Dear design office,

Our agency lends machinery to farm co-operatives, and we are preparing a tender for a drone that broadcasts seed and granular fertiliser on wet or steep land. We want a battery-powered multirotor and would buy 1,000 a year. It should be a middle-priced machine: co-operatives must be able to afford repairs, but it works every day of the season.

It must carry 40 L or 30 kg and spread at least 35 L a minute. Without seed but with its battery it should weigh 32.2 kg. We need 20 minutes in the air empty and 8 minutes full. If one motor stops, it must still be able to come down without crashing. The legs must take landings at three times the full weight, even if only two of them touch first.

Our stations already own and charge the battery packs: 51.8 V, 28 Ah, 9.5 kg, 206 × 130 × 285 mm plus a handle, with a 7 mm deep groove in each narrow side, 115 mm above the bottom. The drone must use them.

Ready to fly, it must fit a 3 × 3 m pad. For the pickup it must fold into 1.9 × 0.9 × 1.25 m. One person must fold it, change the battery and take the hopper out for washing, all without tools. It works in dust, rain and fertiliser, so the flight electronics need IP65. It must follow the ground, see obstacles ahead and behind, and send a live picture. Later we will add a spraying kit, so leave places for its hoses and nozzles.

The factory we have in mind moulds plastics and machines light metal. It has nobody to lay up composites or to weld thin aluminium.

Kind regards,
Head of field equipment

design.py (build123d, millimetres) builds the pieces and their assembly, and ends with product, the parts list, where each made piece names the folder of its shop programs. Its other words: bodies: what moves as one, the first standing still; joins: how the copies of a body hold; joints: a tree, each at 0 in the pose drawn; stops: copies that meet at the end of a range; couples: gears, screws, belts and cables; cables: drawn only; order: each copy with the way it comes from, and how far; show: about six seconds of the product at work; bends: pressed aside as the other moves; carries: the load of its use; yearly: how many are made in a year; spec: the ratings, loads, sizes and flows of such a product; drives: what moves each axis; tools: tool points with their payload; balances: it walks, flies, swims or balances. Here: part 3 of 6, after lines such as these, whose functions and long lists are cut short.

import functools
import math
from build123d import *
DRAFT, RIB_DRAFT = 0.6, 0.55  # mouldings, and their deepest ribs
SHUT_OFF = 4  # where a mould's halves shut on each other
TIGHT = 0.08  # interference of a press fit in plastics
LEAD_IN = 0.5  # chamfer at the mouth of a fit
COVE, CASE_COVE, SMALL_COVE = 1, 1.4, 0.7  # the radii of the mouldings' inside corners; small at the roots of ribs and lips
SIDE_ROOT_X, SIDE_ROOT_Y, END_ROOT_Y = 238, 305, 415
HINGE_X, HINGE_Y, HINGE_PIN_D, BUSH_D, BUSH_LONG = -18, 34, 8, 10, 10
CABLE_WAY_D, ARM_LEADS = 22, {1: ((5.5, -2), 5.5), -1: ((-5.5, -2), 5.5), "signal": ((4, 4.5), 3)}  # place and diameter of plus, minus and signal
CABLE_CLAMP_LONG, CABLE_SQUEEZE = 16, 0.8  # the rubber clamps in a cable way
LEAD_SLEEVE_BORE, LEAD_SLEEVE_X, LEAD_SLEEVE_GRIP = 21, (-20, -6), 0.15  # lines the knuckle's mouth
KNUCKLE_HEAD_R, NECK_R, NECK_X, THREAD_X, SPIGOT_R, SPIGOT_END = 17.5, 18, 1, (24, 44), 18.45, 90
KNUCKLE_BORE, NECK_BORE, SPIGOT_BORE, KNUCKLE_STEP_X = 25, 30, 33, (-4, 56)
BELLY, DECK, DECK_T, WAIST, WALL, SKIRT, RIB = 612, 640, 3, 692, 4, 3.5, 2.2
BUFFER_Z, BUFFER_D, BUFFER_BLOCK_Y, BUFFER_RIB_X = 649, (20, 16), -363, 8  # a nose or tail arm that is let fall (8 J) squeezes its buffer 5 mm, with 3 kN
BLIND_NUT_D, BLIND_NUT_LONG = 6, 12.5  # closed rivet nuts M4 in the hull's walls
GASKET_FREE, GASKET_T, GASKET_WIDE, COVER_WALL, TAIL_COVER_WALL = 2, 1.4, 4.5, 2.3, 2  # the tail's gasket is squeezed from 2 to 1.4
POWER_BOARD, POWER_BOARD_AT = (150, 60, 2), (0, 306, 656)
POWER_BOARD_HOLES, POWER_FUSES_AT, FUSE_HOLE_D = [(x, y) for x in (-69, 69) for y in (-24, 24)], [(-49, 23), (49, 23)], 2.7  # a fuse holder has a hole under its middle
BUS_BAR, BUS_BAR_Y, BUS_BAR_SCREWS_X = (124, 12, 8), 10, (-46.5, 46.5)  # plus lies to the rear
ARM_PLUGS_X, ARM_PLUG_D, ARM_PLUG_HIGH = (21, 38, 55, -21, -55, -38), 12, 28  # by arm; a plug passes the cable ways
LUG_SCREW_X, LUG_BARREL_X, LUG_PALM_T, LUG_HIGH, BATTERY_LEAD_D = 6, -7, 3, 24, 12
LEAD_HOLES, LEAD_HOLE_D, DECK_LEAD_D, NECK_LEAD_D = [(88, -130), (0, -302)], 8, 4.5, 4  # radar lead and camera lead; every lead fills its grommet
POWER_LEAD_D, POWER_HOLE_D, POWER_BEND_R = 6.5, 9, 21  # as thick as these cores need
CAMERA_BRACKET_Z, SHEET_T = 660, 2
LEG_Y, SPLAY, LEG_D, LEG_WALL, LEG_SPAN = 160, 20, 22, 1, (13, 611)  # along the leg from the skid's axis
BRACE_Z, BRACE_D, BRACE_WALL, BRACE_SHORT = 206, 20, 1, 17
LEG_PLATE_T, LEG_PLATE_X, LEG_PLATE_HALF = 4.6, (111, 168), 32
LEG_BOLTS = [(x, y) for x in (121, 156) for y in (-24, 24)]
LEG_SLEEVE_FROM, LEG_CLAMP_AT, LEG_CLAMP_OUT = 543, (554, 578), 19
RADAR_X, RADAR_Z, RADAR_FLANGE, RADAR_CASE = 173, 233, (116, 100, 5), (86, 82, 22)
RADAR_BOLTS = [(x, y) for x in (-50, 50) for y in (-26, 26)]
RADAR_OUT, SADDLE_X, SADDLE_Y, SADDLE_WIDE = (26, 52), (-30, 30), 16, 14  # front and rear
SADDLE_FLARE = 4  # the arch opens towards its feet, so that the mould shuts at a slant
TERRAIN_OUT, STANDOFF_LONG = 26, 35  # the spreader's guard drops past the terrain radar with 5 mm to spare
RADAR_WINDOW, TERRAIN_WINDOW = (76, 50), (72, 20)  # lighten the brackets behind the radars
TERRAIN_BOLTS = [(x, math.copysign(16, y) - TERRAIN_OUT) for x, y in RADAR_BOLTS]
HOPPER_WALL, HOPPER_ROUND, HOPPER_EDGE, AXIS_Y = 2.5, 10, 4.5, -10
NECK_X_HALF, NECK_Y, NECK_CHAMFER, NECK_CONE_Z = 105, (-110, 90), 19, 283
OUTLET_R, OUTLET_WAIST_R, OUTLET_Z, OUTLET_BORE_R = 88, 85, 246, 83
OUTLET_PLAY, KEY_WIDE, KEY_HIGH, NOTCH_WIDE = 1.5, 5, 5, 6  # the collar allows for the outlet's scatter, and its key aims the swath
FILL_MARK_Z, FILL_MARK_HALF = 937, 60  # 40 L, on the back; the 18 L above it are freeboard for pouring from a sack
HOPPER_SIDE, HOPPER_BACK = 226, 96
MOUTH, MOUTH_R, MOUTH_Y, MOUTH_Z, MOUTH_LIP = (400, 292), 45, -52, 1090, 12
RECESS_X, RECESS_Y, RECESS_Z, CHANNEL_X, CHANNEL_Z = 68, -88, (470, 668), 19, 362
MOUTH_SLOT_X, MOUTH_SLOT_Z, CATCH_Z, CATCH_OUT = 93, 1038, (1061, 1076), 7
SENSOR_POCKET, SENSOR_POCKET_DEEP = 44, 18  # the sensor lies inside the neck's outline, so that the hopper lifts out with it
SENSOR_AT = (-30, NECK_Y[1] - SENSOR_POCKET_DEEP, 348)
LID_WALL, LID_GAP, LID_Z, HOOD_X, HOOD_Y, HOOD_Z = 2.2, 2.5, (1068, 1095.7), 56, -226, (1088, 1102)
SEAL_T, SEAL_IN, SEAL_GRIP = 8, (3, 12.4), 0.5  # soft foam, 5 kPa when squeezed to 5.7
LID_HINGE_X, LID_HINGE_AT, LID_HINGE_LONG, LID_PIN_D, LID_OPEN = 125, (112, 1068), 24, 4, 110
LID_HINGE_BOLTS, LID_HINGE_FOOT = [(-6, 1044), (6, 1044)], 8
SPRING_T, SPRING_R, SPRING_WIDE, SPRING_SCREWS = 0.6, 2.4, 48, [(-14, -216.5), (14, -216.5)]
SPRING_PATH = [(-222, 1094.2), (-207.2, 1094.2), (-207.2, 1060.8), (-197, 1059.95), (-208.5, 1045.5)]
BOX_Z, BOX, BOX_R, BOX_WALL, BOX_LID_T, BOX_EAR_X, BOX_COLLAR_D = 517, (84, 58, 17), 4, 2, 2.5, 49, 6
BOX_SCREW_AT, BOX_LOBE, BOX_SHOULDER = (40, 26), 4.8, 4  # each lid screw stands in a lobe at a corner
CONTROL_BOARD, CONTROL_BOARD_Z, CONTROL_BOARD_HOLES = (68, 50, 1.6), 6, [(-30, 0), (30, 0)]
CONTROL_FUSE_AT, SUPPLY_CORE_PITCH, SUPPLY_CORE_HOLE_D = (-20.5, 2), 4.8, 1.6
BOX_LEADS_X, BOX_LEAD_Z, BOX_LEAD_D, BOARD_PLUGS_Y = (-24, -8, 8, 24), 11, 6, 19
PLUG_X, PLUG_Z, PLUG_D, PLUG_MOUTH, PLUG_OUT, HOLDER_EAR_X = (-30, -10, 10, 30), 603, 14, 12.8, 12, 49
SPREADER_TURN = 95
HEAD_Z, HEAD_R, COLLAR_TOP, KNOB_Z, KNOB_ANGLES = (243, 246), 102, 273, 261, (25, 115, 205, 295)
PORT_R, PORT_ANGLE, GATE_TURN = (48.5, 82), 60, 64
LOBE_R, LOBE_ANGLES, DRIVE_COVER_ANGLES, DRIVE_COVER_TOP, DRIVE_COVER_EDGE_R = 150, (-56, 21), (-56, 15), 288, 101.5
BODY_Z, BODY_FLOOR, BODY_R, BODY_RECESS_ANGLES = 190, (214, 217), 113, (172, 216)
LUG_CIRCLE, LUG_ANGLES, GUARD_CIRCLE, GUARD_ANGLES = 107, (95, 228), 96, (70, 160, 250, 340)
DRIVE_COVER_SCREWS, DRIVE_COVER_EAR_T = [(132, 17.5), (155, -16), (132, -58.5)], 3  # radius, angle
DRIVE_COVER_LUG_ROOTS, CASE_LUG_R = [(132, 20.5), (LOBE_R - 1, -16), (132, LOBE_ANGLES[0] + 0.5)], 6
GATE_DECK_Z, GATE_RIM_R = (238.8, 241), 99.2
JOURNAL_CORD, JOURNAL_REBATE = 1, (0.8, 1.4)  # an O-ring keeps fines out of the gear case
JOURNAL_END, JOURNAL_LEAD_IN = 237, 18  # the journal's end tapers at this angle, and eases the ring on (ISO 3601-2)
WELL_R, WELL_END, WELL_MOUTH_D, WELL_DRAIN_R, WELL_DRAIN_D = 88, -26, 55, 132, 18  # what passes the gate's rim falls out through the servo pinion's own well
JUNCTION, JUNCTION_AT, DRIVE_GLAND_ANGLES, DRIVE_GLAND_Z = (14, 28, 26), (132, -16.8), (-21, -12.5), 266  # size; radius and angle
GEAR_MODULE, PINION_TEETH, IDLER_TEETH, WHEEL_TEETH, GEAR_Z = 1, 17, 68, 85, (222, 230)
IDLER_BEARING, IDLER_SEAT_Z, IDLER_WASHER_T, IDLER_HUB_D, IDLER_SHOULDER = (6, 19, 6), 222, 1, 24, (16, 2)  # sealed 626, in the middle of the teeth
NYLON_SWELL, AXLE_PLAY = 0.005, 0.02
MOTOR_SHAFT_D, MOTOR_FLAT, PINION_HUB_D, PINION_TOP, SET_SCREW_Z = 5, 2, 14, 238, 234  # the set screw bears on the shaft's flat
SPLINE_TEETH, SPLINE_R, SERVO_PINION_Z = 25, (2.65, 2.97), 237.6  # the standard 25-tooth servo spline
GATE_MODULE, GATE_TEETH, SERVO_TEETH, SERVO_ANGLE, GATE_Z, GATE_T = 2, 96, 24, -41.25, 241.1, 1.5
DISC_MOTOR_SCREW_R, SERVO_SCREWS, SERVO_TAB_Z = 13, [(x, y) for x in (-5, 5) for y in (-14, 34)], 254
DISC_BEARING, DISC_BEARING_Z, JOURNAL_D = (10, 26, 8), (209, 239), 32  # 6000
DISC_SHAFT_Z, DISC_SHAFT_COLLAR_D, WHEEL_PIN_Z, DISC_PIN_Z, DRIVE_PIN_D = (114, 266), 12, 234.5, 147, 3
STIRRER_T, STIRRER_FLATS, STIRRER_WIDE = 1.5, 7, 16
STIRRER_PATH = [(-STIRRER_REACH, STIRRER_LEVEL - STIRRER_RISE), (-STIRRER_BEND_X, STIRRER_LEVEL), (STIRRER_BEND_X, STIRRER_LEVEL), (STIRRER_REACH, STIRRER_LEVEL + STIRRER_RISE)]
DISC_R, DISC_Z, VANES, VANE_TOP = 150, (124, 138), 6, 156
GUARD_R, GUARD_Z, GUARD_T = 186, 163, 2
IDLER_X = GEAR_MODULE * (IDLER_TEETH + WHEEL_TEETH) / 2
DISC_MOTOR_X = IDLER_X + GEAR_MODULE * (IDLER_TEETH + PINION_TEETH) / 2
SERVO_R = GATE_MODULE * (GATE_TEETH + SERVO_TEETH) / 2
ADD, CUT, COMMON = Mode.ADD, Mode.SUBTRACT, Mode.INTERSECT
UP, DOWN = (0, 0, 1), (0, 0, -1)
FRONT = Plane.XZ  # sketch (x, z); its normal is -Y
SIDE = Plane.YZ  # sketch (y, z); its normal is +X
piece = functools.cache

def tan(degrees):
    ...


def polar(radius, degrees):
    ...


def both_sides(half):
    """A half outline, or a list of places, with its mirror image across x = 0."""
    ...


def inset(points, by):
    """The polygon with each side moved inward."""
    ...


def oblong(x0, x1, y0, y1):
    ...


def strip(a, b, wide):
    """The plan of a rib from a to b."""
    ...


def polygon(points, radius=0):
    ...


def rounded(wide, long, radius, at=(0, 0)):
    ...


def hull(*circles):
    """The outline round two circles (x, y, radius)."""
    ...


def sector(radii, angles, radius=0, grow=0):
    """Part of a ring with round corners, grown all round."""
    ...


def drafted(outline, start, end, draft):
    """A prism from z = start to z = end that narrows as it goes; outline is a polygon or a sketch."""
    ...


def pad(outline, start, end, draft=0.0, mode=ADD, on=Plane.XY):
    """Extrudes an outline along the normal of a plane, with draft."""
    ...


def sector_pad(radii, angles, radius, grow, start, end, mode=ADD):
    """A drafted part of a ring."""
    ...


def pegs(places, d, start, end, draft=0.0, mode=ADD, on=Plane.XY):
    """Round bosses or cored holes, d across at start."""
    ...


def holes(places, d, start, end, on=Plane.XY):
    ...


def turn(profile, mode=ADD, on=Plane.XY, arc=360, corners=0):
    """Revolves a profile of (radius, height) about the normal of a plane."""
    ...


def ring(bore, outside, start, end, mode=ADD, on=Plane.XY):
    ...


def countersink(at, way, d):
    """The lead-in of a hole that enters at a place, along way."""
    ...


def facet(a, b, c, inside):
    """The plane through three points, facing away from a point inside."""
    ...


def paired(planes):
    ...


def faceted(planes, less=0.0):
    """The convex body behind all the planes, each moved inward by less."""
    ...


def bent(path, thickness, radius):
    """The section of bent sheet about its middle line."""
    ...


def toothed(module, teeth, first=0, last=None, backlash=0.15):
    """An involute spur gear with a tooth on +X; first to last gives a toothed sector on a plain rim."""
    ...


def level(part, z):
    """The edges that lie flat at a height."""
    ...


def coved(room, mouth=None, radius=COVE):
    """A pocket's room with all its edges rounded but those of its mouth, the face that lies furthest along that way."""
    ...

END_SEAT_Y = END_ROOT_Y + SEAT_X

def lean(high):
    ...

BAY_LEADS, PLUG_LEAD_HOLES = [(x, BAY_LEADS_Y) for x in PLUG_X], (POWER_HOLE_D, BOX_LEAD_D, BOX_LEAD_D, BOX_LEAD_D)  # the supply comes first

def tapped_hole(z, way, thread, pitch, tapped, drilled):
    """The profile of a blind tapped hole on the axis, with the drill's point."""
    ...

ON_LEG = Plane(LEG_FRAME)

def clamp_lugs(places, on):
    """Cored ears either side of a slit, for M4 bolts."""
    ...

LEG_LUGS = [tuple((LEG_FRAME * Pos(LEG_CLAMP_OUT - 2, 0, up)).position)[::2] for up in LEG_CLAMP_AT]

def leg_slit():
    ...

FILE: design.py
@piece
def make_leg_socket(drilled=True):
    """Drawn under the +X rail, about y = 0; one half is drawn and mirrored."""
    under = BELLY - LEG_PLATE_T
    with BuildPart() as socket:
        turn([(0, LEG_SLEEVE_FROM), (LEG_D / 2 + 2, LEG_SLEEVE_FROM), (LEG_D / 2 + 3.2, LEG_SLEEVE_FROM + 3), (LEG_D / 2 + 3.6, 640), (0, 640)], on=ON_LEG)
        split(bisect_by=Plane.XY.offset(BELLY - 1), keep=Keep.BOTTOM)
        inner, outer = LEG_PLATE_X
        section = [(inner + (LEG_PLATE_T + 0.25) * tan(SPLAY), under - 0.25), (outer, under - 0.25), (outer, BELLY + 3), (inner - 3 * tan(SPLAY), BELLY + 3)]
        pad(inset(section, -lean(LEG_PLATE_HALF)), -LEG_PLATE_HALF, LEG_PLATE_HALF, DRAFT, on=FRONT)
        fillet(socket.edges(Select.NEW), COVE)
        split(bisect_by=Plane.XY.offset(BELLY), keep=Keep.BOTTOM)
        pad([(inner + 4, under + 1), (150, under + 1), (152, 552)], -1.6, 1.6, on=FRONT)
        fillet([edge for edge in socket.edges(Select.NEW) if edge.center().Y < -1.5], COVE)
        split(bisect_by=FRONT)
        mirror(about=FRONT)
        clamp_lugs(LEG_LUGS, FRONT)
        pegs([(0, 0)], LEG_D - 0.6, LEG_SLEEVE_FROM, 640, DRAFT, CUT, ON_LEG)
        add(leg_slit(), mode=CUT)
        if drilled:
            turn([(0, LEG_SLEEVE_FROM), (LEG_D / 2, LEG_SLEEVE_FROM), (LEG_D / 2, LEG_SPAN[1]), (0, LEG_SPAN[1] + LEG_D / 2 * tan(31))], CUT, ON_LEG)
            holes(LEG_BOLTS, 5.5, under - 1, BELLY)
    return socket.part


# ---- Radars. A mount's frame stands on the brace's axis; the radar looks along -Y. ----

RADAR_UP = RADAR_Z - BRACE_Z
FOOT_Z = -BRACE_D / 2 - SHEET_T
RADAR_PATHS = [[(24, FOOT_Z + SHEET_T / 2), (SHEET_T / 2 - out, FOOT_Z + SHEET_T / 2), (SHEET_T / 2 - out, RADAR_UP + 36)] for out in RADAR_OUT]
SADDLE_SCREWS = [(x, way * SADDLE_Y) for x in SADDLE_X for way in (-1, 1)]
RADAR_BRACKET_BOLTS = [(x, RADAR_UP + y) for x, y in RADAR_BOLTS]

def radar_bracket(rear):
    out = RADAR_OUT[rear]
    with BuildPart() as bracket:
        pad(bent(RADAR_PATHS[rear], SHEET_T, SHEET_T), -RADAR_FLANGE[0] / 2, RADAR_FLANGE[0] / 2, on=SIDE)
        holes(SADDLE_SCREWS, 3.8, FOOT_Z - 1, FOOT_Z + 3)
        if rear:
            holes(TERRAIN_BOLTS, 4.2, FOOT_Z - 1, FOOT_Z + 3)
            pad(rounded(*TERRAIN_WINDOW, 8, (0, -TERRAIN_OUT - 6)), FOOT_Z - 1, FOOT_Z + 3, mode=CUT)
        holes(RADAR_BRACKET_BOLTS, 4.5, out - 3, out + 1, FRONT)
        pad(rounded(*RADAR_WINDOW, 8, (0, RADAR_UP)), out - 3, out + 1, mode=CUT, on=FRONT)
    return bracket.part


@piece
def make_radar_bracket():
    return radar_bracket(False)


@piece
def make_rear_radar_bracket():
    return radar_bracket(True)


@piece
def make_saddle():
    """Draws a bracket's foot against the brace; its feet stop short of the foot."""
    foot = 0.6 - BRACE_D / 2
    with BuildPart() as saddle:
        turn([(0, -SADDLE_WIDE / 2), (BRACE_D / 2, -SADDLE_WIDE / 2), (BRACE_D / 2 + 3, 0.6 - SADDLE_WIDE / 2), (BRACE_D / 2 + 3, SADDLE_WIDE / 2 - 0.6), (BRACE_D / 2, SADDLE_WIDE / 2), (0, SADDLE_WIDE / 2)], on=SIDE)
        split(bisect_by=Plane.XY)
        pad(oblong(-SADDLE_WIDE / 2, SADDLE_WIDE / 2, -13.2, 13.2), foot, 0.2, 1)
        pegs([(0, -SADDLE_Y), (0, SADDLE_Y)], 8.4, foot, 4, 1)
        holes([(0, 0)], BRACE_D, -10, 10, SIDE)
        pad(oblong(-10, 10, -BRACE_D / 2, BRACE_D / 2), 0, foot - 1, -SADDLE_FLARE, CUT)
        pegs([(0, -SADDLE_Y), (0, SADDLE_Y)], 2.8, foot, 5, DRAFT, CUT)
    return saddle.part


@piece
def make_radar():
    """Its flange lies on z = 0 and it looks along +Z; the breather points to +Y, and the lead enters from behind."""
    wide, high, thick = RADAR_FLANGE
    with BuildPart() as radar:
        corner = [(wide / 2, high / 2 - 9), (wide / 2 - 9, high / 2), (wide / 2 - 24, high / 2), (wide / 2 - 30, high / 2 - 7)]
        upper = both_sides(corner)
        pad([*upper, *[(-x, -y) for x, y in upper]], 0, thick)
        pad(rounded(*RADAR_CASE[:2], 9), thick, RADAR_CASE[2], 5)
        chamfer(radar.edges().group_by(Axis.Z)[-1], 2)
        for x, y in RADAR_BOLTS:
            pad(hull((x, y, 2.25), (x, y - math.copysign(10, y), 2.25)), 0, thick, mode=CUT)
        holes([(x, y) for x in (-41, 41) for y in (-44, 44)], 6, 2, thick)
        pegs([(0, 9)], 11, -RADAR_CASE[1] / 2 + 3, -RADAR_CASE[1] / 2 - 19, 4, on=FRONT)
    return radar.part


# ---- Hopper ----

def hopper_planes():
    inside, ridge, corner = (0, -50, 900), (0, -222, 958), (HOPPER_SIDE, -192, 954)
    along_y = lambda a, b: facet((a[0], 0, a[1]), (a[0], 1, a[1]), (b[0], 0, b[1]), inside)
    along_x = lambda a, b: facet((0, *a), (1, *a), (0, *b), inside)
    return paired([
        Plane((HOPPER_SIDE, 0, 0), z_dir=(1, 0, 0)), Plane((0, HOPPER_BACK, 0), z_dir=(0, 1, 0)), Plane((0, 0, WAIST), z_dir=DOWN), Plane((0, 0, 1028)),
        along_y((HOPPER_SIDE, 968), (202, 1026)), along_y((HOPPER_SIDE, 825), (150, WAIST + 8)), along_x((-219, 901), (-108, 742)),
        facet(ridge, corner, (0, -216, 1005), inside), facet(ridge, corner, (0, -218, 901), inside), facet((0, -216, 1005), (200, -189, 1024), (0, -196, 1024), inside),
        facet(corner, (106, -206, 874), (HOPPER_SIDE, -97, 817), inside), facet((HOPPER_SIDE, 72, 0), (HOPPER_SIDE, 72, 1), (202, HOPPER_BACK, 0), inside)])


def hopper_body(less=0.0):
    """The closed skin, or with less the room inside it. Most edges are rounded, so that the powder lays an even wall."""
    x, (front, back), c = NECK_X_HALF, NECK_Y, NECK_CHAMFER
    slope, mouth_front = 12, MOUTH[1] / 2 - MOUTH_Y
    sunk = lambda outline, face, deep: (FRONT * drafted(inset(outline, 2 - tan(slope) * 8), face + 8, face - deep + 2, slope)).offset_3d(None, 2 + less, kind=Kind.ARC)
    with BuildPart() as neck:
        pad(polygon(inset(both_sides([(x - c, front), (x, front + 1.3 * c), (x, back - c), (x - c, back)]), less), 14 - less), OUTLET_Z + less, 765)
        r, waist, z = OUTLET_R - less, OUTLET_WAIST_R - less, NECK_CONE_Z + less * tan(29.5)
        low, high = KNOB_Z - 3 - less * tan(22.5), KNOB_Z + 4 + less * tan(22.5)
        turn([(0, OUTLET_Z + less), (r, OUTLET_Z + less), (r, low - 3), (waist, low), (waist, high), (r, high + 3), (r, z), (r + 70, z + 42), (r + 70, 800), (0, 800)], COMMON, Plane((0, AXIS_Y, 0)))
        fillet([edge for edge in neck.edges() if NECK_CONE_Z + 4 < edge.bounding_box().min.Z and edge.bounding_box().max.Z < 330], 6 - less)
        fillet(neck.edges().group_by(Axis.Z)[0], HOPPER_EDGE - less)
    with BuildPart() as collar:
        pad(mouth_outline(-less), 965, MOUTH_Z - less)
        fillet(collar.edges().group_by(Axis.Z)[-1], HOPPER_EDGE - less)
    with BuildPart() as catch:
        profile = [(8 - mouth_front, CATCH_Z[0] - 9.5), (-mouth_front - 1, CATCH_Z[0] - 0.5), (-mouth_front - CATCH_OUT, CATCH_Z[0]),
                   (-mouth_front - CATCH_OUT, CATCH_Z[1] - 5), (8 - mouth_front, CATCH_Z[1] + 10)]
        pad(inset(profile, less), less - 36, 36 - less, on=SIDE)
        add(faceted(paired([Plane((27, -mouth_front - CATCH_OUT, 0), z_dir=(1, -1.5, 0))]), less), mode=COMMON)
    with BuildPart() as body:
        add(faceted(hopper_planes(), HOPPER_ROUND))
        offset(amount=HOPPER_ROUND - less, kind=Kind.ARC)
        for part in (neck.part, collar.part):
            add(part)
            fillet(body.edges(Select.NEW), 2 + less)
        add(sunk(oblong(-RECESS_X, RECESS_X, *RECESS_Z), -front, RECESS_Y - front) + sunk(oblong(-CHANNEL_X, CHANNEL_X, CHANNEL_Z, RECESS_Z[0] + 20), -front, RECESS_Y - front - 2), mode=CUT)
        fillet(body.edges(Select.NEW), HOPPER_EDGE - less)
        for way in (-1, 1):
            add(sunk(oblong(way * MOUTH_SLOT_X - 18, way * MOUTH_SLOT_X + 18, MOUTH_SLOT_Z - 4, MOUTH_SLOT_Z + 4), mouth_front, 4), mode=CUT)
            fillet(body.edges(Select.NEW), 3.2 - less)
        (at_x, _, at_z), half = SENSOR_AT, SENSOR_POCKET / 2
        add(Rot(0, 0, 180) * sunk(oblong(-at_x - half, half - at_x, at_z - half, at_z + half), back, SENSOR_POCKET_DEEP), mode=CUT)
        fillet(body.edges(Select.NEW), HOPPER_EDGE - less)
        add(Rot(0, 0, 180) * sunk(oblong(-FILL_MARK_HALF, FILL_MARK_HALF, FILL_MARK_Z - 4, FILL_MARK_Z + 4), HOPPER_BACK, 4), mode=CUT)
        fillet(body.edges(Select.NEW), 3.2 - less)
        add(catch.part)
    return body.part


MOUTH_BACK = MOUTH_Y + MOUTH[1] / 2
RIVET_NUTS = [(way * BOX_EAR_X, BOX_Z) for way in (-1, 1)] + [(way * HOLDER_EAR_X, PLUG_Z) for way in (-1, 1)]
HOPPER_DRILLINGS = [*[((x, RECESS_Y, z), (0, 1, 0), 6) for x, z in RIVET_NUTS], (SENSOR_AT, (0, -1, 0), 12.2),
                    *[((way * LID_HINGE_X + x, MOUTH_BACK, z), (0, -1, 0), 4.5) for way in (-1, 1) for x, z in LID_HINGE_BOLTS]]


def mouth_outline(grow=0.0):
    return rounded(MOUTH[0] + 2 * grow, MOUTH[1] + 2 * grow, MOUTH_R + grow, (0, MOUTH_Y))


@piece
def make_hopper():
    with BuildPart() as hopper:
        add(hopper_body())
        add(hopper_body(HOPPER_WALL), mode=CUT)
        pad(mouth_outline(-MOUTH_LIP), MOUTH_Z - 5, MOUTH_Z + 1, mode=CUT)
        holes([(0, AXIS_Y)], 2 * OUTLET_BORE_R, OUTLET_Z - 1, OUTLET_Z + 4)
        pad(strip((0, AXIS_Y), (0, AXIS_Y - OUTLET_R - 1), NOTCH_WIDE), OUTLET_Z - 1, OUTLET_Z + KEY_HIGH + 0.5, mode=CUT)
        for at, way, d in HOPPER_DRILLINGS:
            holes([(0, 0)], d, -1, 5, Plane(at, z_dir=way))
    return hopper.part


LID_LUGS_X = [side * LID_HINGE_X + way * (LID_HINGE_LONG / 2 + 1.9) for side in (-1, 1) for way in (-1, 1)]


def hood_window():
    """The room under the hood, which opens the skirt for the latch."""
    return drafted(oblong(-HOOD_X, HOOD_X, HOOD_Y, -190), HOOD_Z[0], LID_Z[0] - 1, -SHUT_OFF)


@piece
def make_lid(drilled=True):
    (low, ceiling), outer = LID_Z, LID_GAP + LID_WALL
    with BuildPart() as lid:
        pad(mouth_outline(outer + 0.5), low, ceiling + LID_WALL, 1)
        pad(mouth_outline(outer + 2), low, low + 2.5, 2)
        pad(oblong(-HOOD_X, HOOD_X, HOOD_Y, -150), HOOD_Z[0], HOOD_Z[1] + LID_WALL, 12)
        with BuildPart(mode=Mode.PRIVATE) as lugs:
            for x in LID_LUGS_X:
                for end in (ceiling, low - 8):
                    pad(oblong(x - 1.7, x + 1.7, MOUTH_BACK, LID_HINGE_AT[0] + 9), low, end, DRAFT)
            with BuildSketch(SIDE):
                add(hull((*LID_HINGE_AT, 7), (MOUTH_BACK + outer - 3, ceiling - 6, 3)))
                Polygon((MOUTH_BACK + outer - 1, low), LID_HINGE_AT, (MOUTH_BACK + outer - 3, ceiling - 6), align=None)
            extrude(amount=MOUTH[0] / 2, both=True, mode=COMMON)
        add(lugs.part)
        pad(mouth_outline(LID_GAP + 0.5), low, ceiling, 1, CUT)
        pad(oblong(LID_WALL - HOOD_X, HOOD_X - LID_WALL, HOOD_Y + LID_WALL, -150 - LID_WALL), HOOD_Z[0], HOOD_Z[1], 12, CUT)
        add(hood_window(), mode=CUT)
        with BuildPart(mode=Mode.PRIVATE) as fence:  # a channel that grips the seal, and the ribs inside it
            top, tip, sides = HOOD_Z[1] + 0.5, ceiling - 4, (-SEAL_IN[0] - SEAL_GRIP, SEAL_GRIP - SEAL_IN[1])
            for outside in (sides[0] + 1.4, sides[1]):
                pad(mouth_outline(outside), top, tip, DRAFT)
                pad(mouth_outline(outside - 1.4), tip, top, DRAFT, CUT)
            half_x, half_y = (size / 2 + sides[1] - 0.7 for size in MOUTH)
            for x in (-120, -75, -25, 25, 75, 120):
                pad(strip((x, MOUTH_Y - half_y), (x, MOUTH_Y + half_y), 1.5), top, tip, DRAFT)
            for y in (-70, 0, 70):
                pad(strip((-half_x, MOUTH_Y + y), (half_x, MOUTH_Y + y), 1.5), top, tip, DRAFT)
            backing_y = MOUTH_Y - MOUTH[1] / 2 + sum(SEAL_IN) / 2  # under the hood, a rib backs the seal
            pad(strip((-HOOD_X, backing_y), (HOOD_X, backing_y), 2), top, ceiling, DRAFT)
            with BuildPart(mode=COMMON):
                pad(oblong(-250, 250, -250, 150), low, ceiling + 0.5)
                pad(oblong(1 - HOOD_X, HOOD_X - 1, HOOD_Y + 1, -151), HOOD_Z[0], HOOD_Z[1] + 0.5, 12)
        add(fence.part)
        spring_top = SPRING_PATH[0][1] + SPRING_T / 2
        pegs(SPRING_SCREWS, 6.6, HOOD_Z[1] + 0.5, spring_top, 1)
        holes(SPRING_SCREWS, 2.3, spring_top, HOOD_Z[1] + 0.3)
        if drilled:
            for x in LID_LUGS_X:
                holes([LID_HINGE_AT], LID_PIN_D + 0.3, x - 2, x + 2, SIDE)
    return lid.part


@piece
def make_lid_seal():
    with BuildPart() as seal:
        pad(mouth_outline(-SEAL_IN[0]), 0, SEAL_T)
        pad(mouth_outline(-SEAL_IN[1]), 0, SEAL_T, mode=CUT)
    return seal.part


@piece
def make_lid_latch():
    """Its hook snaps under the hopper's catch, at 5 degrees; a finger pulls the tab forward to free it."""
    with BuildPart() as latch:
        pad(bent(SPRING_PATH, SPRING_T, SPRING_R), -SPRING_WIDE / 2, SPRING_WIDE / 2, on=SIDE)
        holes(SPRING_SCREWS, 3.2, SPRING_PATH[0][1] - 1, SPRING_PATH[0][1] + 1)
    return latch.part


def lid_hinge_section():
    """About the pin. The horn behind it stops the open lid."""
    foot, skirt = MOUTH_BACK - LID_HINGE_AT[0], LID_HINGE_AT[0] - MOUTH_BACK - LID_GAP - LID_WALL - 0.25
    horn = [tuple(Vector(*polar(skirt, 180 - LID_OPEN)) + Vector(*polar(s, 90 - LID_OPEN)))[:2] for s in (16, 12)]
    return [(foot, -31), (foot + LID_HINGE_FOOT, -31), (foot + LID_HINGE_FOOT, -17), (6, -7), (horn[0][0], 0), *horn, (11, 2), *[polar(6.5, a) for a in (45, 90, 135, 180)], (-9, -6), (foot, -10)]


@piece
def make_lid_hinge():
    with BuildPart() as hinge:
        pad(lid_hinge_section(), -LID_HINGE_LONG / 2, LID_HINGE_LONG / 2, on=SIDE)
        holes([(0, 0)], LID_PIN_D, -15, 15, SIDE)
        holes([(x, z - LID_HINGE_AT[1]) for x, z in LID_HINGE_BOLTS], 4, 0, 20, FRONT)  # M4
    return hinge.part


# ---- Spreader controller, drawn with Z out of the hopper's recess and Y up, and plug holder ----

RIVET_FLANGE_T = 0.8
# Place, way in and diameter of the leads' holes
BOX_GLANDS = [((x, BOX[1] / 2, BOX_LEAD_Z), (0, -1, 0), d) for x, d in zip(BOX_LEADS_X, PLUG_LEAD_HOLES)] + [((0, -BOX[1] / 2, BOX_LEAD_Z), (0, 1, 0), POWER_HOLE_D)]


def four_corners(quarter):
    """A quarter outline, or a list of places, with its mirror images across both axes."""
    return both_sides([*quarter, *[(x, -y) for x, y in reversed(quarter)]])


def box_outline():
    (x, y), near, far = BOX_SCREW_AT, BOX_LOBE + BOX_SHOULDER, BOX_LOBE
    return four_corners([(x - near, BOX[1] / 2), (x - far, y + far), (x + far, y + far), (x + far, y - far), (BOX[0] / 2, y - near)])


BOX_SCREWS = four_corners([BOX_SCREW_AT])


@piece
def make_control_box(drilled=True):
    wide, high, deep = BOX
    with BuildPart() as room:
        pad(rounded(wide - 2 * BOX_WALL, high - 2 * BOX_WALL, 4), deep, BOX_WALL, DRAFT)
        pegs(BOX_SCREWS, 8.6, BOX_WALL, deep, DRAFT, CUT)
    with BuildPart() as box:
        loft([Pos(0, 0, z) * polygon(inset(box_outline(), lean(z - deep)), BOX_R) for z in (0, deep)], ruled=True)
        for way in (-1, 1):
            pad(hull((way * BOX_EAR_X, 0, 5.5), (way * (wide / 2 - 4), 0, 8)), 0, 3, DRAFT)
        add(coved(room.part, UP), mode=CUT)
        pegs(CONTROL_BOARD_HOLES, 6, BOX_WALL, CONTROL_BOARD_Z, 1)
        pegs(BOX_SCREWS, 2.35, deep, BOX_WALL, DRAFT, CUT)
        holes(CONTROL_BOARD_HOLES, 1.8, 0.8, CONTROL_BOARD_Z)
        holes([(-BOX_EAR_X, 0), (BOX_EAR_X, 0)], 4.5, 0, 3)
        if drilled:
            for at, way, d in BOX_GLANDS:
                holes([(0, 0)], d, -1, 4, Plane(at, z_dir=way))
    return box.part


BOX_CROWN = four_corners([(35, 28), (35, 22), (41, 20)])
BOX_WINDOW, BOX_LID_Z = inset(BOX_CROWN, BOX_WALL), BOX[2] + GASKET_T


@piece
def make_control_lid():
    """Four collars set the gasket's squeeze."""
    with BuildPart() as lid:
        pad(polygon(box_outline(), BOX_R), BOX_LID_Z, BOX_LID_Z + BOX_LID_T)
        pad(BOX_CROWN, BOX_LID_Z + BOX_LID_T, BOX_LID_Z + 5, 20)
        pad(BOX_WINDOW, BOX_LID_Z, BOX_LID_Z + 2.8, 15, CUT)
        pegs(BOX_SCREWS, BOX_COLLAR_D - 0.2, BOX_LID_Z, BOX[2], 2)
        holes(BOX_SCREWS, 3.2, BOX[2], BOX_LID_Z + BOX_LID_T)
    return lid.part


@piece
def make_control_gasket():
    with BuildPart() as seal:
        pad(polygon(box_outline(), BOX_R), 0, GASKET_FREE)
        pad(BOX_WINDOW, 0, GASKET_FREE, mode=CUT)
        holes(BOX_SCREWS, BOX_COLLAR_D, 0, GASKET_FREE)
    return seal.part


@piece
def make_control_board():
    with BuildPart() as board:
        pad(oblong(-CONTROL_BOARD[0] / 2, CONTROL_BOARD[0] / 2, -CONTROL_BOARD[1] / 2, CONTROL_BOARD[1] / 2), 0, CONTROL_BOARD[2])
        holes(CONTROL_BOARD_HOLES, 2.7, 0, CONTROL_BOARD[2])
        holes([CONTROL_FUSE_AT], FUSE_HOLE_D, 0, CONTROL_BOARD[2])
        holes([(BOX_LEADS_X[0] + way * SUPPLY_CORE_PITCH / 2, BOARD_PLUGS_Y) for way in (-1, 1)], SUPPLY_CORE_HOLE_D, 0, CONTROL_BOARD[2])
    return board.part


@piece
def make_power_board():
    with BuildPart() as board:
        pad(oblong(-POWER_BOARD[0] / 2, POWER_BOARD[0] / 2, -POWER_BOARD[1] / 2, POWER_BOARD[1] / 2), 0, POWER_BOARD[2])
        holes(POWER_BOARD_HOLES, 3.2, 0, POWER_BOARD[2])
        holes(POWER_FUSES_AT, FUSE_HOLE_D, 0, POWER_BOARD[2])
        holes([(x, way * BUS_BAR_Y) for x in BUS_BAR_SCREWS_X for way in (-1, 1)], 3.2, 0, POWER_BOARD[2])
    return board.part


BUS_BAR_THREADS = [(LUG_SCREW_X, 6), *[(x, 5) for x in ARM_PLUGS_X], *[(x, 3) for x in BUS_BAR_SCREWS_X]]  # place and size


@piece
def make_bus_bar():
    """Shares one pole of the battery among the six arms: 360 A each way at the motors' peak, under 4 A a square millimetre."""
    long, wide, high = BUS_BAR
    with BuildPart() as bar:
        pad(oblong(-long / 2, long / 2, -wide / 2, wide / 2), 0, high)
        for x, d in BUS_BAR_THREADS:
            holes([(x, 0)], d, 0, high)
    return bar.part


@piece
def make_plug_holder(drilled=True):
    """Four clips, into which the plugs snap from the front. Drawn with Z up and Y into the hopper's wall, which is at y = 0."""
    with BuildPart() as holder:
        for way in (-1, 1):
            pad(oblong(-55, 55, -3, 0), 0, way * 24, DRAFT)
            pegs([(x, -PLUG_OUT + RIVET_FLANGE_T) for x in PLUG_X], PLUG_D + 4.4, 0, way * 6, DRAFT)
        pad(polygon(oblong(-55.2, 55.2, -23, 23), 9), -2, 25, mode=COMMON, on=FRONT)
        holes([(x, -PLUG_OUT + RIVET_FLANGE_T) for x in PLUG_X], PLUG_D, -7, 7)
        for x in PLUG_X:
            for way in (-1, 1):
                pad(strip((x, -PLUG_OUT), (x, -2 * PLUG_OUT), PLUG_MOUTH + 2 * lean(7)), way * 7, 0, DRAFT, CUT)
        if drilled:
            holes([(-HOLDER_EAR_X, 0), (HOLDER_EAR_X, 0)], 4.5, -1, 5, FRONT)
    return holder.part


# ---- Spreader ----

PORTS = [(middle - PORT_ANGLE / 2, middle + PORT_ANGLE / 2) for middle in (90, 270)]
SERVO_AT = polar(SERVO_R, SERVO_ANGLE)
SERVO_FRAME = Location((*SERVO_AT, 0), (0, 0, SERVO_ANGLE))
SERVO_POSTS = [tuple((SERVO_FRAME * Pos(x, y)).position)[:2] for x, y in SERVO_SCREWS]
DISC_MOTOR_SCREWS = [(DISC_MOTOR_X + x, y) for x, y in (polar(DISC_MOTOR_SCREW_R, a) for a in (0, 120, 240))]
HEAD_SCREWS = [polar(LUG_CIRCLE, a) for a in LUG_ANGLES]
GUARD_SCREWS = [polar(GUARD_CIRCLE, a) for a in GUARD_ANGLES]
COVER_SCREWS = [polar(*at) for at in DRIVE_COVER_SCREWS]
CASE_SCREWS = [*HEAD_SCREWS, *COVER_SCREWS]
CASE_LUGS = list(zip(CASE_SCREWS, [*[polar(HEAD_R - 1, a) for a in LUG_ANGLES], *[polar(*at) for at in DRIVE_COVER_LUG_ROOTS]]))  # each screw, and the nearest place in the case's wall
KNOB_PLANES = [Plane((0, 0, KNOB_Z), z_dir=(*polar(1, a), 0)) for a in KNOB_ANGLES]
COLLAR_R = OUTLET_R + OUTLET_PLAY
KNOB_BOSS_R = COLLAR_R + 10.5
DISC_SEAT_D = DISC_BEARING[1] - 0.04


def moulded_seat(d, mouth, shoulder, bored):
    """A bearing's seat is moulded small and with draft, and bored to size."""
    pegs([(0, 0)], d - (0 if bored else 0.5), mouth, shoulder, 0 if bored else DRAFT, CUT)


def ring_cove(r, z, way, angles):
    """Rounds the corner outside a round wall that stands on a flat (1) or hangs under it (-1)."""
    corner = (r + 0.1, z + way * 0.1)
    with BuildPart() as cove:
        with BuildSketch(Plane(Rot(0, 0, angles[0] + 2) * FRONT.location)) as section:
            add(polygon([(r + out, z + way * up) for out, up in ((-1, -1), (3, -1), (3, -0.1), (0.1, 0.1), (-0.1, 3), (-1, 3))]))
            fillet(section.vertices().sort_by_distance(corner)[0], CASE_COVE)
        revolve(axis=Axis.Z, revolution_arc=angles[1] - angles[0] - 4)
    return cove.part


def case_lugs():
    """The ears of the screws that stand outside the case's wall."""
    return [hull((*at, CASE_LUG_R), (*root, CASE_LUG_R)) for at, root in CASE_LUGS if at != COVER_SCREWS[0]]


@piece
def make_spreader_head(bored=True):
    """The collar that takes the hopper's outlet, the floor with its ports, and the deck of motor and servo."""
    (low, high), bore = HEAD_Z, COLLAR_R
    bearing_top = DISC_BEARING_Z[1] + DISC_BEARING[2]
    with BuildPart() as head:
        with BuildSketch(Plane.XY.offset(low)):
            Circle(HEAD_R)
            add(sector((80, LOBE_R), LOBE_ANGLES, 8))
            add(case_lugs())
        extrude(amount=high - low)
        turn([(bore, high), (bore + 3.6, high), (bore + 3.2, COLLAR_TOP), (bore + 1.3, COLLAR_TOP), (bore + 0.3, COLLAR_TOP - 2)])
        turn([(0, JOURNAL_END), (JOURNAL_D / 2 - (DISC_BEARING_Z[1] - JOURNAL_END) * tan(JOURNAL_LEAD_IN), JOURNAL_END), (JOURNAL_D / 2, DISC_BEARING_Z[1]), (JOURNAL_D / 2, low),
              (JOURNAL_D / 2 + 0.3, high), (JOURNAL_D / 2, bearing_top + 1.5), (12.4, bearing_top + 4), (12, bearing_top + 8.5), (0, bearing_top + 9.5)])
        fillet([edge for edge in level(head, high) if edge.is_closed], CASE_COVE)
        pad(strip((PORT_R[1] + 0.5, 0), (bore + 1, 0), KEY_WIDE), high, high + KEY_HIGH, 1, on=Plane(Rot(0, 0, 270 - SPREADER_TURN)))
        for plane in KNOB_PLANES:
            pegs([(0, 0)], 12.5, bore + 1, KNOB_BOSS_R, 2, on=plane)
            fillet([edge for edge in head.edges(Select.NEW) if math.hypot(*tuple(edge @ 0.5)[:2]) > bore + 3], CASE_COVE)
            holes([(0, 0)], 6, bore - 1, KNOB_BOSS_R, plane)
        moulded_seat(DISC_SEAT_D, JOURNAL_END, bearing_top, bored)
        holes([(0, 0)], 19, bearing_top, bearing_top + 6)  # lip seal 10 x 19 x 5
        holes([(0, 0)], DISC_BEARING[0] + 1, bearing_top, COLLAR_TOP)
        for angles in PORTS:
            pad(sector(PORT_R, angles, 4), low, high, mode=CUT)
        pegs(SERVO_POSTS, 6.4, high, SERVO_TAB_Z, 1)
        pegs(SERVO_POSTS, 2.35, SERVO_TAB_Z, low, DRAFT, CUT)
        holes([SERVO_AT], 14, low, high)
        holes([(DISC_MOTOR_X, 0)], 16.2, low, high)
        holes(DISC_MOTOR_SCREWS, 3.3, low, high)
        holes(CASE_SCREWS, 3.8, low, high)
    return head.part


@piece
def make_gate_deck():
    """Roofs the gear case. The gate turns on it, inside a rim whose only gap opens into the servo pinion's well; the head's journal pilots it."""
    (low, floor), top = GATE_DECK_Z, HEAD_Z[0]
    with BuildPart() as deck:
        pegs([(0, 0)], 2 * HEAD_R, low, top, DRAFT)
        sector_pad((80, LOBE_R), LOBE_ANGLES, 8, 0, low, top)
        for lug in case_lugs():
            pad(lug, low, top, DRAFT)
        pegs([(0, 0)], 2 * GATE_RIM_R, top, floor, DRAFT, CUT)
        sector_pad((GATE_RIM_R, LOBE_R), (WELL_END, LOBE_ANGLES[1]), 8, -2.4, top, floor, CUT)  # takes the heads of the motor's screws
        pegs(COVER_SCREWS[:1], 2 * CASE_LUG_R + 2, low, top, DRAFT)
        pegs([SERVO_AT], WELL_MOUTH_D, top, low, DRAFT, CUT)
        pegs(CASE_SCREWS, 3.9, top, low, DRAFT, CUT)
        holes([(0, 0)], JOURNAL_D + 0.4, low, floor)
        holes([(0, 0)], JOURNAL_D + 2 * JOURNAL_REBATE[0], floor - JOURNAL_REBATE[1], floor)
        holes([(DISC_MOTOR_X, 0)], GEAR_MODULE * (PINION_TEETH + 4), low, floor)
        for angles in PORTS:
            pad(sector(PORT_R, angles, 4, 0.5), low, floor, mode=CUT)
    return deck.part


@piece
def make_spreader_body(bored=True):
    """The dry gear case, with a flared skirt. Two chutes and the servo pinion's well pass through it, walled off from the gears."""
    top, (under, floor), wall = GATE_DECK_Z[0], BODY_FLOOR, 2.6
    well = (WELL_R, LOBE_R), (LOBE_ANGLES[0], WELL_END), 8
    skirt = [(0, BODY_Z), (BODY_R - 0.4, BODY_Z), (BODY_R, under), (HEAD_R - 1, 234), (0, 234)]
    with BuildPart() as webs:  # tie the guard's bosses to the skirt
        for a in GUARD_ANGLES:
            pad(strip(polar(HEAD_R - 1, a), polar(BODY_R - 1, a), 2.4), under + 12, BODY_Z + 2, DRAFT)
            pad(strip(polar(GUARD_CIRCLE + 3, a), polar(HEAD_R, a), 2.1), under, BODY_Z + 2, DRAFT)
        turn(skirt, COMMON)
    with BuildPart() as case:
        pegs([(0, 0)], 2 * (HEAD_R - 2.2), top, floor, DRAFT)
        pad(sector((80, LOBE_R), LOBE_ANGLES, 8, -2.2), top, floor, DRAFT)
        pad(sector(*well), under, top, DRAFT, CUT)
        for angles in PORTS:
            pad(sector(PORT_R, angles, 4, 3.3), under, top, DRAFT, CUT)
        fillet(level(case, floor), CASE_COVE)
    with BuildPart() as hollow:  # inside the skirt
        pegs([(0, 0)], 2 * (BODY_R - wall), BODY_Z, under, DRAFT)
        for angles in PORTS:
            pad(sector(PORT_R, angles, 4, 3.3), under, BODY_Z + 2, DRAFT, CUT)
        pegs([(0, 0)], JOURNAL_D, under, DISC_BEARING_Z[0] - 2.5, 1, CUT)
        fillet(level(hollow, under), CASE_COVE)
    with BuildPart() as body:
        pegs([(0, 0)], 2 * HEAD_R + 0.6, under, top, DRAFT)
        sector_pad((80, LOBE_R), LOBE_ANGLES, 8, 0.3, under, top)
        turn(skirt)
        sector_pad((HEAD_R + 0.3, BODY_R + 10), BODY_RECESS_ANGLES, 2, 0, top, floor, CUT)
        add([ring_cove(HEAD_R + 0.5, floor, 1, BODY_RECESS_ANGLES), ring_cove(BODY_R, under, -1, LOBE_ANGLES)])
        add(case.part, mode=CUT)
        add(coved(drafted(sector(*well, -2.2), top, floor, DRAFT), UP, CASE_COVE), mode=CUT)
        holes([polar(WELL_DRAIN_R, SERVO_ANGLE)], WELL_DRAIN_D, under, floor)
        add(hollow.part, mode=CUT)
        for start, end in ((LOBE_ANGLES[1] + 0.5, BODY_RECESS_ANGLES[0] - 1.5), (BODY_RECESS_ANGLES[1] + 1.5, LOBE_ANGLES[0] + 359.5)):
            turn([(HEAD_R + 0.8, under - 3), (BODY_R - wall - 0.4, under - 3), (BODY_R - wall - 0.6, under), (HEAD_R + 1.4, under + 10.2)], CUT, Plane(Rot(0, 0, start)), end - start, CASE_COVE / 2)
        for angles in PORTS:
            sector_pad(PORT_R, angles, 4, 1.1, top, under, CUT)
            sector_pad(PORT_R, angles, 4, 1.05, BODY_Z, under, CUT)
        pegs(CASE_SCREWS, 8.8, under, top, DRAFT)
        for at, root in CASE_LUGS:
            pad(strip(at, root, 3), under, top, DRAFT)
        pegs(GUARD_SCREWS, 8.2, under, BODY_Z, DRAFT)
        add(webs.part)
        pegs(CASE_SCREWS, 2.85, top, floor, DRAFT, CUT)
        pegs(GUARD_SCREWS, 2.85, BODY_Z, under - 1, DRAFT, CUT)
        moulded_seat(DISC_SEAT_D, floor, DISC_BEARING_Z[0], bored)
        holes([(0, 0)], 19, BODY_Z, floor)
        pegs([(IDLER_X, 0)], 12, floor, IDLER_SEAT_Z, 1)
        pegs([(IDLER_X, 0)], 12, under, under - 6, 1)
        holes([(IDLER_X, 0)], 6, under - 3.5, IDLER_SEAT_Z)
    return body.part


DRIVE_GLANDS = [Plane((*polar(LOBE_R - 0.2, a), DRIVE_GLAND_Z), z_dir=(*polar(1, a), 0)) for a in DRIVE_GLAND_ANGLES]
DRIVE_GLAND_HOLES = (POWER_HOLE_D, BOX_LEAD_D)  # drive lead, sensor's lead


def drive_cover_body(less=0.0):
    """Its inner edge is bevelled under the hopper's cone."""
    inner = COLLAR_R + 5
    bevel = [(r, DRIVE_COVER_TOP - less * math.hypot(1, tan(30)) + (r - DRIVE_COVER_EDGE_R) * tan(30)) for r in (inner + less + 0.6, DRIVE_COVER_EDGE_R + 12)]
    with BuildPart() as body:
        pad(sector((inner, LOBE_R), DRIVE_COVER_ANGLES, 8, -less), HEAD_Z[1], DRIVE_COVER_TOP - less, DRAFT)
        if less:
            fillet(level(body, DRIVE_COVER_TOP - less), COVE)
        turn([(OUTLET_R, bevel[0][1] - 12), (inner + less - 0.3, bevel[0][1] - 12), *bevel, (OUTLET_R, bevel[1][1])], CUT, corners=COVE)
    return body.part


@piece
def make_drive_cover(drilled=True):
    """Three screws go down through its ears, the head and the gate deck into the body."""
    low, middle = HEAD_Z[1], polar(DISC_MOTOR_X + 10, sum(DRIVE_COVER_ANGLES) / 2)
    with BuildPart() as cover:
        add(drive_cover_body())
        for at in COVER_SCREWS:
            pad(hull((*at, 5.5), (*middle, 9)), low, low + DRIVE_COVER_EAR_T)
        add(drive_cover_body(2), mode=CUT)
        holes(COVER_SCREWS, 3.8, low, low + DRIVE_COVER_EAR_T)
        if drilled:
            for gland, d in zip(DRIVE_GLANDS, DRIVE_GLAND_HOLES):
                holes([(0, 0)], d, -4, 1, gland)
    return cover.part


@piece
def make_guard():
    """Keeps thrown grain down, away from the rotors."""
    r, z, t = GUARD_R, GUARD_Z, GUARD_T
    with BuildPart() as guard:
        turn([(GUARD_CIRCLE - 6, BODY_Z), (116, BODY_Z), (r - 14, BODY_Z - 5), (r - 5, z + 8), (r - 0.3, z + 6), (r, z), (r - t, z), (r - t - 0.2, z + 4.6), (r - 6.4, z + 6.5),
              (r - 15.2, BODY_Z - 5 - t), (116, BODY_Z - t), (GUARD_CIRCLE - 6, BODY_Z - t)])
        holes(GUARD_SCREWS, 3.8, BODY_Z - t, BODY_Z)
    return guard.part

@piece
def make_gate():
    with BuildPart() as gate:
        pad(toothed(GATE_MODULE, GATE_TEETH, -13, 8, 0.3), 0, GATE_T)
        holes([(0, 0)], JOURNAL_D + 0.3, 0, GATE_T)
        for angles in PORTS:
            pad(sector(PORT_R, angles, 4), 0, GATE_T, mode=CUT)
    return gate.part


def servo_spline(more=0.0):
    return [polar(SPLINE_R[k % 2] + more, 180 * k / SPLINE_TEETH) for k in range(2 * SPLINE_TEETH)]


@piece
def make_servo_pinion():
    low, high = SERVO_PINION_Z, GATE_Z + GATE_T
    with BuildPart() as pinion:
        pad(toothed(GATE_MODULE, SERVO_TEETH), low, high)
        pegs([(0, 0)], 11, high, high + 3, 1)
        turn([(5.4, low), (19, low), (18.7, low + 2.4), (5.7, low + 2.4)], CUT)
        pad(servo_spline(0.02), GATE_Z + 0.5, high + 3, mode=CUT)
        holes([(0, 0)], 3.2, low, high)
    return pinion.part


def moulded_gear(teeth, hub_d, hub_z, module=GEAR_MODULE):
    """A rim, a thin web and a hub."""
    rim_d, (low, high) = module * (teeth - 2.5) - 5, GEAR_Z
    pad(toothed(module, teeth), low, high)
    pegs([(0, 0)], rim_d, low, low + 2.6, 5, CUT)
    pegs([(0, 0)], rim_d, high, high - 2.6, 5, CUT)
    for z in hub_z:
        pegs([(0, 0)], hub_d, (low + high) / 2, z, 1)


PINION_TIP_R = GEAR_MODULE * (PINION_TEETH + 2) / 2
PINION_HUB = [(PINION_HUB_D / 2 - LEAD_IN, PINION_TOP), (PINION_HUB_D / 2, PINION_TOP - LEAD_IN), (PINION_HUB_D / 2, GEAR_Z[1])]


@piece
def make_motor_pinion():
    """Hobbed steel; its hub lies under the teeth's roots, so that the hob runs out over it. It is set flush with the shaft's end."""
    with BuildPart() as pinion:
        pad(toothed(GEAR_MODULE, PINION_TEETH), *GEAR_Z)
        turn([(0, PINION_TOP), *PINION_HUB, (0, GEAR_Z[1])])
        holes([(0, 0)], MOTOR_SHAFT_D, GEAR_Z[0], PINION_TOP)
        add(countersink((0, 0, PINION_TOP), DOWN, MOTOR_SHAFT_D), mode=CUT)
        holes([(0, SET_SCREW_Z)], 4, 0, PINION_HUB_D, SIDE)  # M4
    return pinion.part


IDLER_BEARING_Z = IDLER_SEAT_Z + IDLER_WASHER_T
IDLER_SHOULDER_Z, IDLER_SEAT_D = IDLER_BEARING_Z + IDLER_BEARING[2], IDLER_BEARING[1] * (1 - NYLON_SWELL) - TIGHT


@piece
def make_idler(bored=True):
    """It hangs by a shoulder on its bearing's outer ring. Drawn dry, as moulded; it swells to size outdoors, and still grips the ring."""
    top = IDLER_SHOULDER_Z + IDLER_SHOULDER[1]
    with BuildPart() as idler:
        moulded_gear(IDLER_TEETH, IDLER_HUB_D, (GEAR_Z[0], top), GEAR_MODULE * (1 - NYLON_SWELL))
        moulded_seat(IDLER_SEAT_D, GEAR_Z[0], IDLER_SHOULDER_Z, bored)
        holes([(0, 0)], IDLER_SHOULDER[0], IDLER_SHOULDER_Z, top)
        add(countersink((0, 0, GEAR_Z[0]), UP, IDLER_SEAT_D), mode=CUT)
    return idler.part


COLLAR_Z = (DISC_BEARING_Z[0] + DISC_BEARING[2], DISC_BEARING_Z[1])


@piece
def make_disc_wheel(drilled=True):
    with BuildPart() as wheel:
        moulded_gear(WHEEL_TEETH, 18, (COLLAR_Z[0] + 2, COLLAR_Z[1] - 1))
        pegs([(0, 0)], DISC_SHAFT_COLLAR_D - 0.1, *COLLAR_Z, DRAFT, CUT)
        if drilled:
            holes([(0, 0)], DISC_SHAFT_COLLAR_D + 0.1, *COLLAR_Z)
            holes([(0, WHEEL_PIN_Z)], DRIVE_PIN_D, -12, 12, SIDE)
    return wheel.part


DISC_SHAFT_R, STIRRER_Z = DISC_BEARING[0] / 2, STIRRER_PATH[1][1] - STIRRER_T / 2
DISC_SHAFT_TAP, CENTRE_HOLE = (4, 11, 15), 2.5  # M4
DISC_SHAFT_LOWER = [(DISC_SHAFT_R - 0.5, DISC_SHAFT_Z[0]), (DISC_SHAFT_R, DISC_SHAFT_Z[0] + 0.5), (DISC_SHAFT_R, COLLAR_Z[0]), (DISC_SHAFT_COLLAR_D / 2, COLLAR_Z[0])]
DISC_SHAFT_UPPER = [(DISC_SHAFT_COLLAR_D / 2, COLLAR_Z[1]), (DISC_SHAFT_R, COLLAR_Z[1]), (DISC_SHAFT_R, DISC_SHAFT_Z[1] - 0.3), (DISC_SHAFT_R - 0.3, DISC_SHAFT_Z[1])]


@piece
def make_disc_shaft():
    with BuildPart() as shaft:
        turn([(0, DISC_SHAFT_Z[0] + CENTRE_HOLE), (CENTRE_HOLE * tan(30), DISC_SHAFT_Z[0]), *DISC_SHAFT_LOWER, *DISC_SHAFT_UPPER, *tapped_hole(DISC_SHAFT_Z[1], -1, DISC_SHAFT_TAP[0], 0.7, *DISC_SHAFT_TAP[1:])[::-1]])
        for way in (-1, 1):
            pad(strip((-8, way * (STIRRER_FLATS / 2 + 2)), (8, way * (STIRRER_FLATS / 2 + 2)), 4), STIRRER_Z, DISC_SHAFT_Z[1], mode=CUT)
        holes([(0, WHEEL_PIN_Z), (0, DISC_PIN_Z)], DRIVE_PIN_D, -12, 12, SIDE)
    return shaft.part


@piece
def make_stirrer():
    with BuildPart() as stirrer:
        pad(bent(STIRRER_PATH, STIRRER_T, STIRRER_T), -STIRRER_WIDE / 2, STIRRER_WIDE / 2, on=FRONT)
        with BuildSketch() as eye:
            Circle(DISC_SHAFT_R + 0.1)
            Rectangle(20, STIRRER_FLATS + 0.2, mode=COMMON)
        pad(eye.sketch, STIRRER_Z - 1, STIRRER_Z + 3, mode=CUT)
    return stirrer.part


@piece
def make_disc(drilled=True):
    (low, rim), t = DISC_Z, 2
    with BuildPart() as vanes:
        for k in range(VANES):
            pad(oblong(26, DISC_R - 2, -1.3, 1.3), low, VANE_TOP, DRAFT, on=Plane(Rot(0, 0, 360 / VANES * (k + 0.5))))
        turn([(0, low + 1), (36, low + 1), (DISC_R - 20, rim + 1), (DISC_R, rim + 1), (DISC_R, VANE_TOP), (50, VANE_TOP), (24, low + 8), (0, low + 8)], COMMON)
    with BuildPart() as disc:
        turn([(0, low), (36, low), (DISC_R - 20, rim), (DISC_R, rim), (DISC_R, rim + t), (DISC_R - 20, rim + t), (36, low + t), (0, low + t)])
        add(vanes.part)
        turn([(33, low + 0.5), (36, low + 0.5), (35.4, DISC_SHAFT_Z[0] - 1), (33.6, DISC_SHAFT_Z[0] - 1)])
        pegs([(0, 0)], 17.5, low, DISC_PIN_Z + 6, DRAFT)
        pegs([(0, 0)], 16, low, DISC_SHAFT_Z[0], 1)
        holes([(0, 0)], DISC_BEARING[0] + 0.1, DISC_SHAFT_Z[0], VANE_TOP)
        if drilled:
            holes([(0, DISC_PIN_Z)], DRIVE_PIN_D, -12, 12, SIDE)
    return disc.part


# ---- Bought parts ----

HEADS = {"ISO4762": {3: (5.5, 3), 4: (7, 4), 5: (8.5, 5), 6: (10, 6)}, "ISO7380": {3: (5.7, 1.65), 4: (7.6, 2.2), 5: (9.5, 2.75)},
         "TAPPING": {2.2: (4.2, 1.8), 2.9: (5.5, 2.4), 3.5: (6.6, 2.9)}}


def hexagon(flats):
    return [polar(flats / math.sqrt(3), 60 * k) for k in range(6)]


@piece
def make_screw(standard):
    kind, size = standard.split()
    d, long = map(float, size.lstrip("M").split("x"))
    across, high = HEADS[kind][d]
    r, tip = across / 2, (0.1 * d, 0.8 * d) if kind == "TAPPING" else (0.38 * d, 0.12 * d)
    crown = [(r, 0.9 * high), (0.9 * r, high)] if kind == "ISO4762" else [(r, 0.15 * high), (0.9 * r, 0.45 * high), (0.5 * r, high)]
    with BuildPart() as screw:
        turn([(0, -long), (tip[0], -long), (d / 2, tip[1] - long), (d / 2, 0), (r, 0), *crown, (0, high)])
        pad(hexagon((0.8 if kind == "ISO4762" else 0.6) * d), 0.45 * high, high, mode=CUT)
    return screw.part


@piece
def make_set_screw(d, long):
    """Its top face lies on z = 0."""
    with BuildPart() as screw:
        turn([(0, -long), (0.39 * d, -long), (d / 2, 0.12 * d - long), (d / 2, 0), (0, 0)])
        pad(hexagon(d / 2), -0.39 * long, 0, mode=CUT)
    return screw.part


@piece
def make_nut(d, flats, high, collar=0.0):
    with BuildPart() as nut:
        pad(hexagon(flats), 0, high)
        if collar:
            pegs([(0, 0)], 0.94 * flats, high, high + collar, 15)
        holes([(0, 0)], d, 0, high + collar)
    return nut.part


@piece
def make_ring(bore, outside, start, end):
    """Washers, inserts, bearing rings, seals and spacers."""
    with BuildPart() as part:
        ring(bore, outside, start, end)
    return part.part


@piece
def make_spring_pin(d, long):
    r = d / 2 + 0.03
    with BuildPart() as pin:
        turn([(0.3 * d, 0), (0.42 * d, 0), (r, d / 5), (r, long - d / 5), (0.42 * d, long), (0.3 * d, long)], arc=345)
    return pin.part


@piece
def make_shoulder_screw(d, long, thread_d, thread_long, head_d, head_t):
    """Its shoulder stands on z = 0, and its thread goes down."""
    r, top = thread_d / 2, long + head_t
    with BuildPart() as screw:
        turn([(0, -thread_long), (r - 0.6, -thread_long), (r, 0.6 - thread_long), (r, 0), (d / 2, 0), (d / 2, long), (head_d / 2, long), (head_d / 2, top - 0.5), (head_d / 2 - 0.5, top), (0, top)])
        pad(hexagon(round(d / 2)), long + 0.45 * head_t, top, mode=CUT)
    return screw.part


@piece
def make_blind_nut():
    """A closed rivet nut M4, whose small head lies flush under z = 0."""
    r = BLIND_NUT_D / 2
    with BuildPart() as nut:
        turn([(0, -BLIND_NUT_LONG), (r, -BLIND_NUT_LONG), (r, -LEAD_IN), (r + LEAD_IN - 0.05, -0.05), (2, -0.05), (2, 1 - BLIND_NUT_LONG), (0, 1 - BLIND_NUT_LONG)])
    return nut.part


BUFFER_LONG, BUFFER_STUD = END_ROOT_Y + HINGE_X + HINGE_Y - NECK_R - END_SEAT_Y, 10


@piece
def make_fold_buffer():
    with BuildPart() as buffer:
        turn([(0, -BUFFER_STUD), (2, -BUFFER_STUD), (2, 0), (BUFFER_D[0] / 2, 0), (BUFFER_D[1] / 2, BUFFER_LONG - 1), (BUFFER_D[1] / 2 - 1, BUFFER_LONG), (0, BUFFER_LONG)])
    return buffer.part


@piece
def make_lead_sleeve():
    (start, end), r0, r1 = LEAD_SLEEVE_X, LEAD_SLEEVE_BORE / 2, (KNUCKLE_BORE + LEAD_SLEEVE_GRIP) / 2
    with BuildPart() as sleeve:
        with BuildSketch():
            with Locations(((start + end) / 2, (r0 + r1) / 2)):
                SlotOverall(end - start, r1 - r0)
        revolve(axis=Axis.X)
    return sleeve.part


@piece
def make_drain_valve():
    """A rubber beak that lets water out and none in; its groove lies in the deck, under z = 0."""
    r = LEAD_HOLE_D / 2
    with BuildPart() as valve:
        turn([(2.5, 0.8), (r + 1.4, 0.8), (r + 1.4, 0), (r, 0), (r, -DECK_T), (r + 0.8, -DECK_T), (1, -11), (0, -11), (0, -9), (2.5, -DECK_T)])
    return valve.part


@piece
def make_cable_clamp():
    """A rubber bush that grips an arm's three leads and seals their way; it is slit to each, so that they are laid in with their plugs on. Its face lies on z = 0."""
    r, back = CABLE_WAY_D / 2, -CABLE_CLAMP_LONG
    with BuildPart() as bush:
        turn([(0, back), (r - 0.3, back), (r + CABLE_SQUEEZE, back + 1.5), (r + CABLE_SQUEEZE, -1.5), (r - 0.3, 0), (0, 0)])
        for at, d in ARM_LEADS.values():
            holes([at], d, back, 0)
    return bush.part


@piece
def make_flanged(bore, outside, long, flange, thick, lead_in=0.0):
    """Bushes, rivets and rivet nuts: the flange stands on z = 0 and the shank goes down."""
    rim = [(flange / 2, thick - lead_in), (flange / 2 - 2 * lead_in, thick)] if lead_in else [(flange / 2, thick)]
    with BuildPart() as part:
        turn([(bore / 2, thick - long), (outside / 2, thick - long), (outside / 2, 0), (flange / 2, 0), *rim, (bore / 2, thick)])
    return part.part


@piece
def make_grommet(bore, hole, wall):
    """Its groove lies from z = -wall to 0."""
    with BuildPart() as grommet:
        lip = 1 + hole / 20
        ring(bore, hole + 2 * lip, -wall - 1.2, 1.2)
        ring(hole, hole + 3 * lip, -wall, 0, CUT)
    return grommet.part
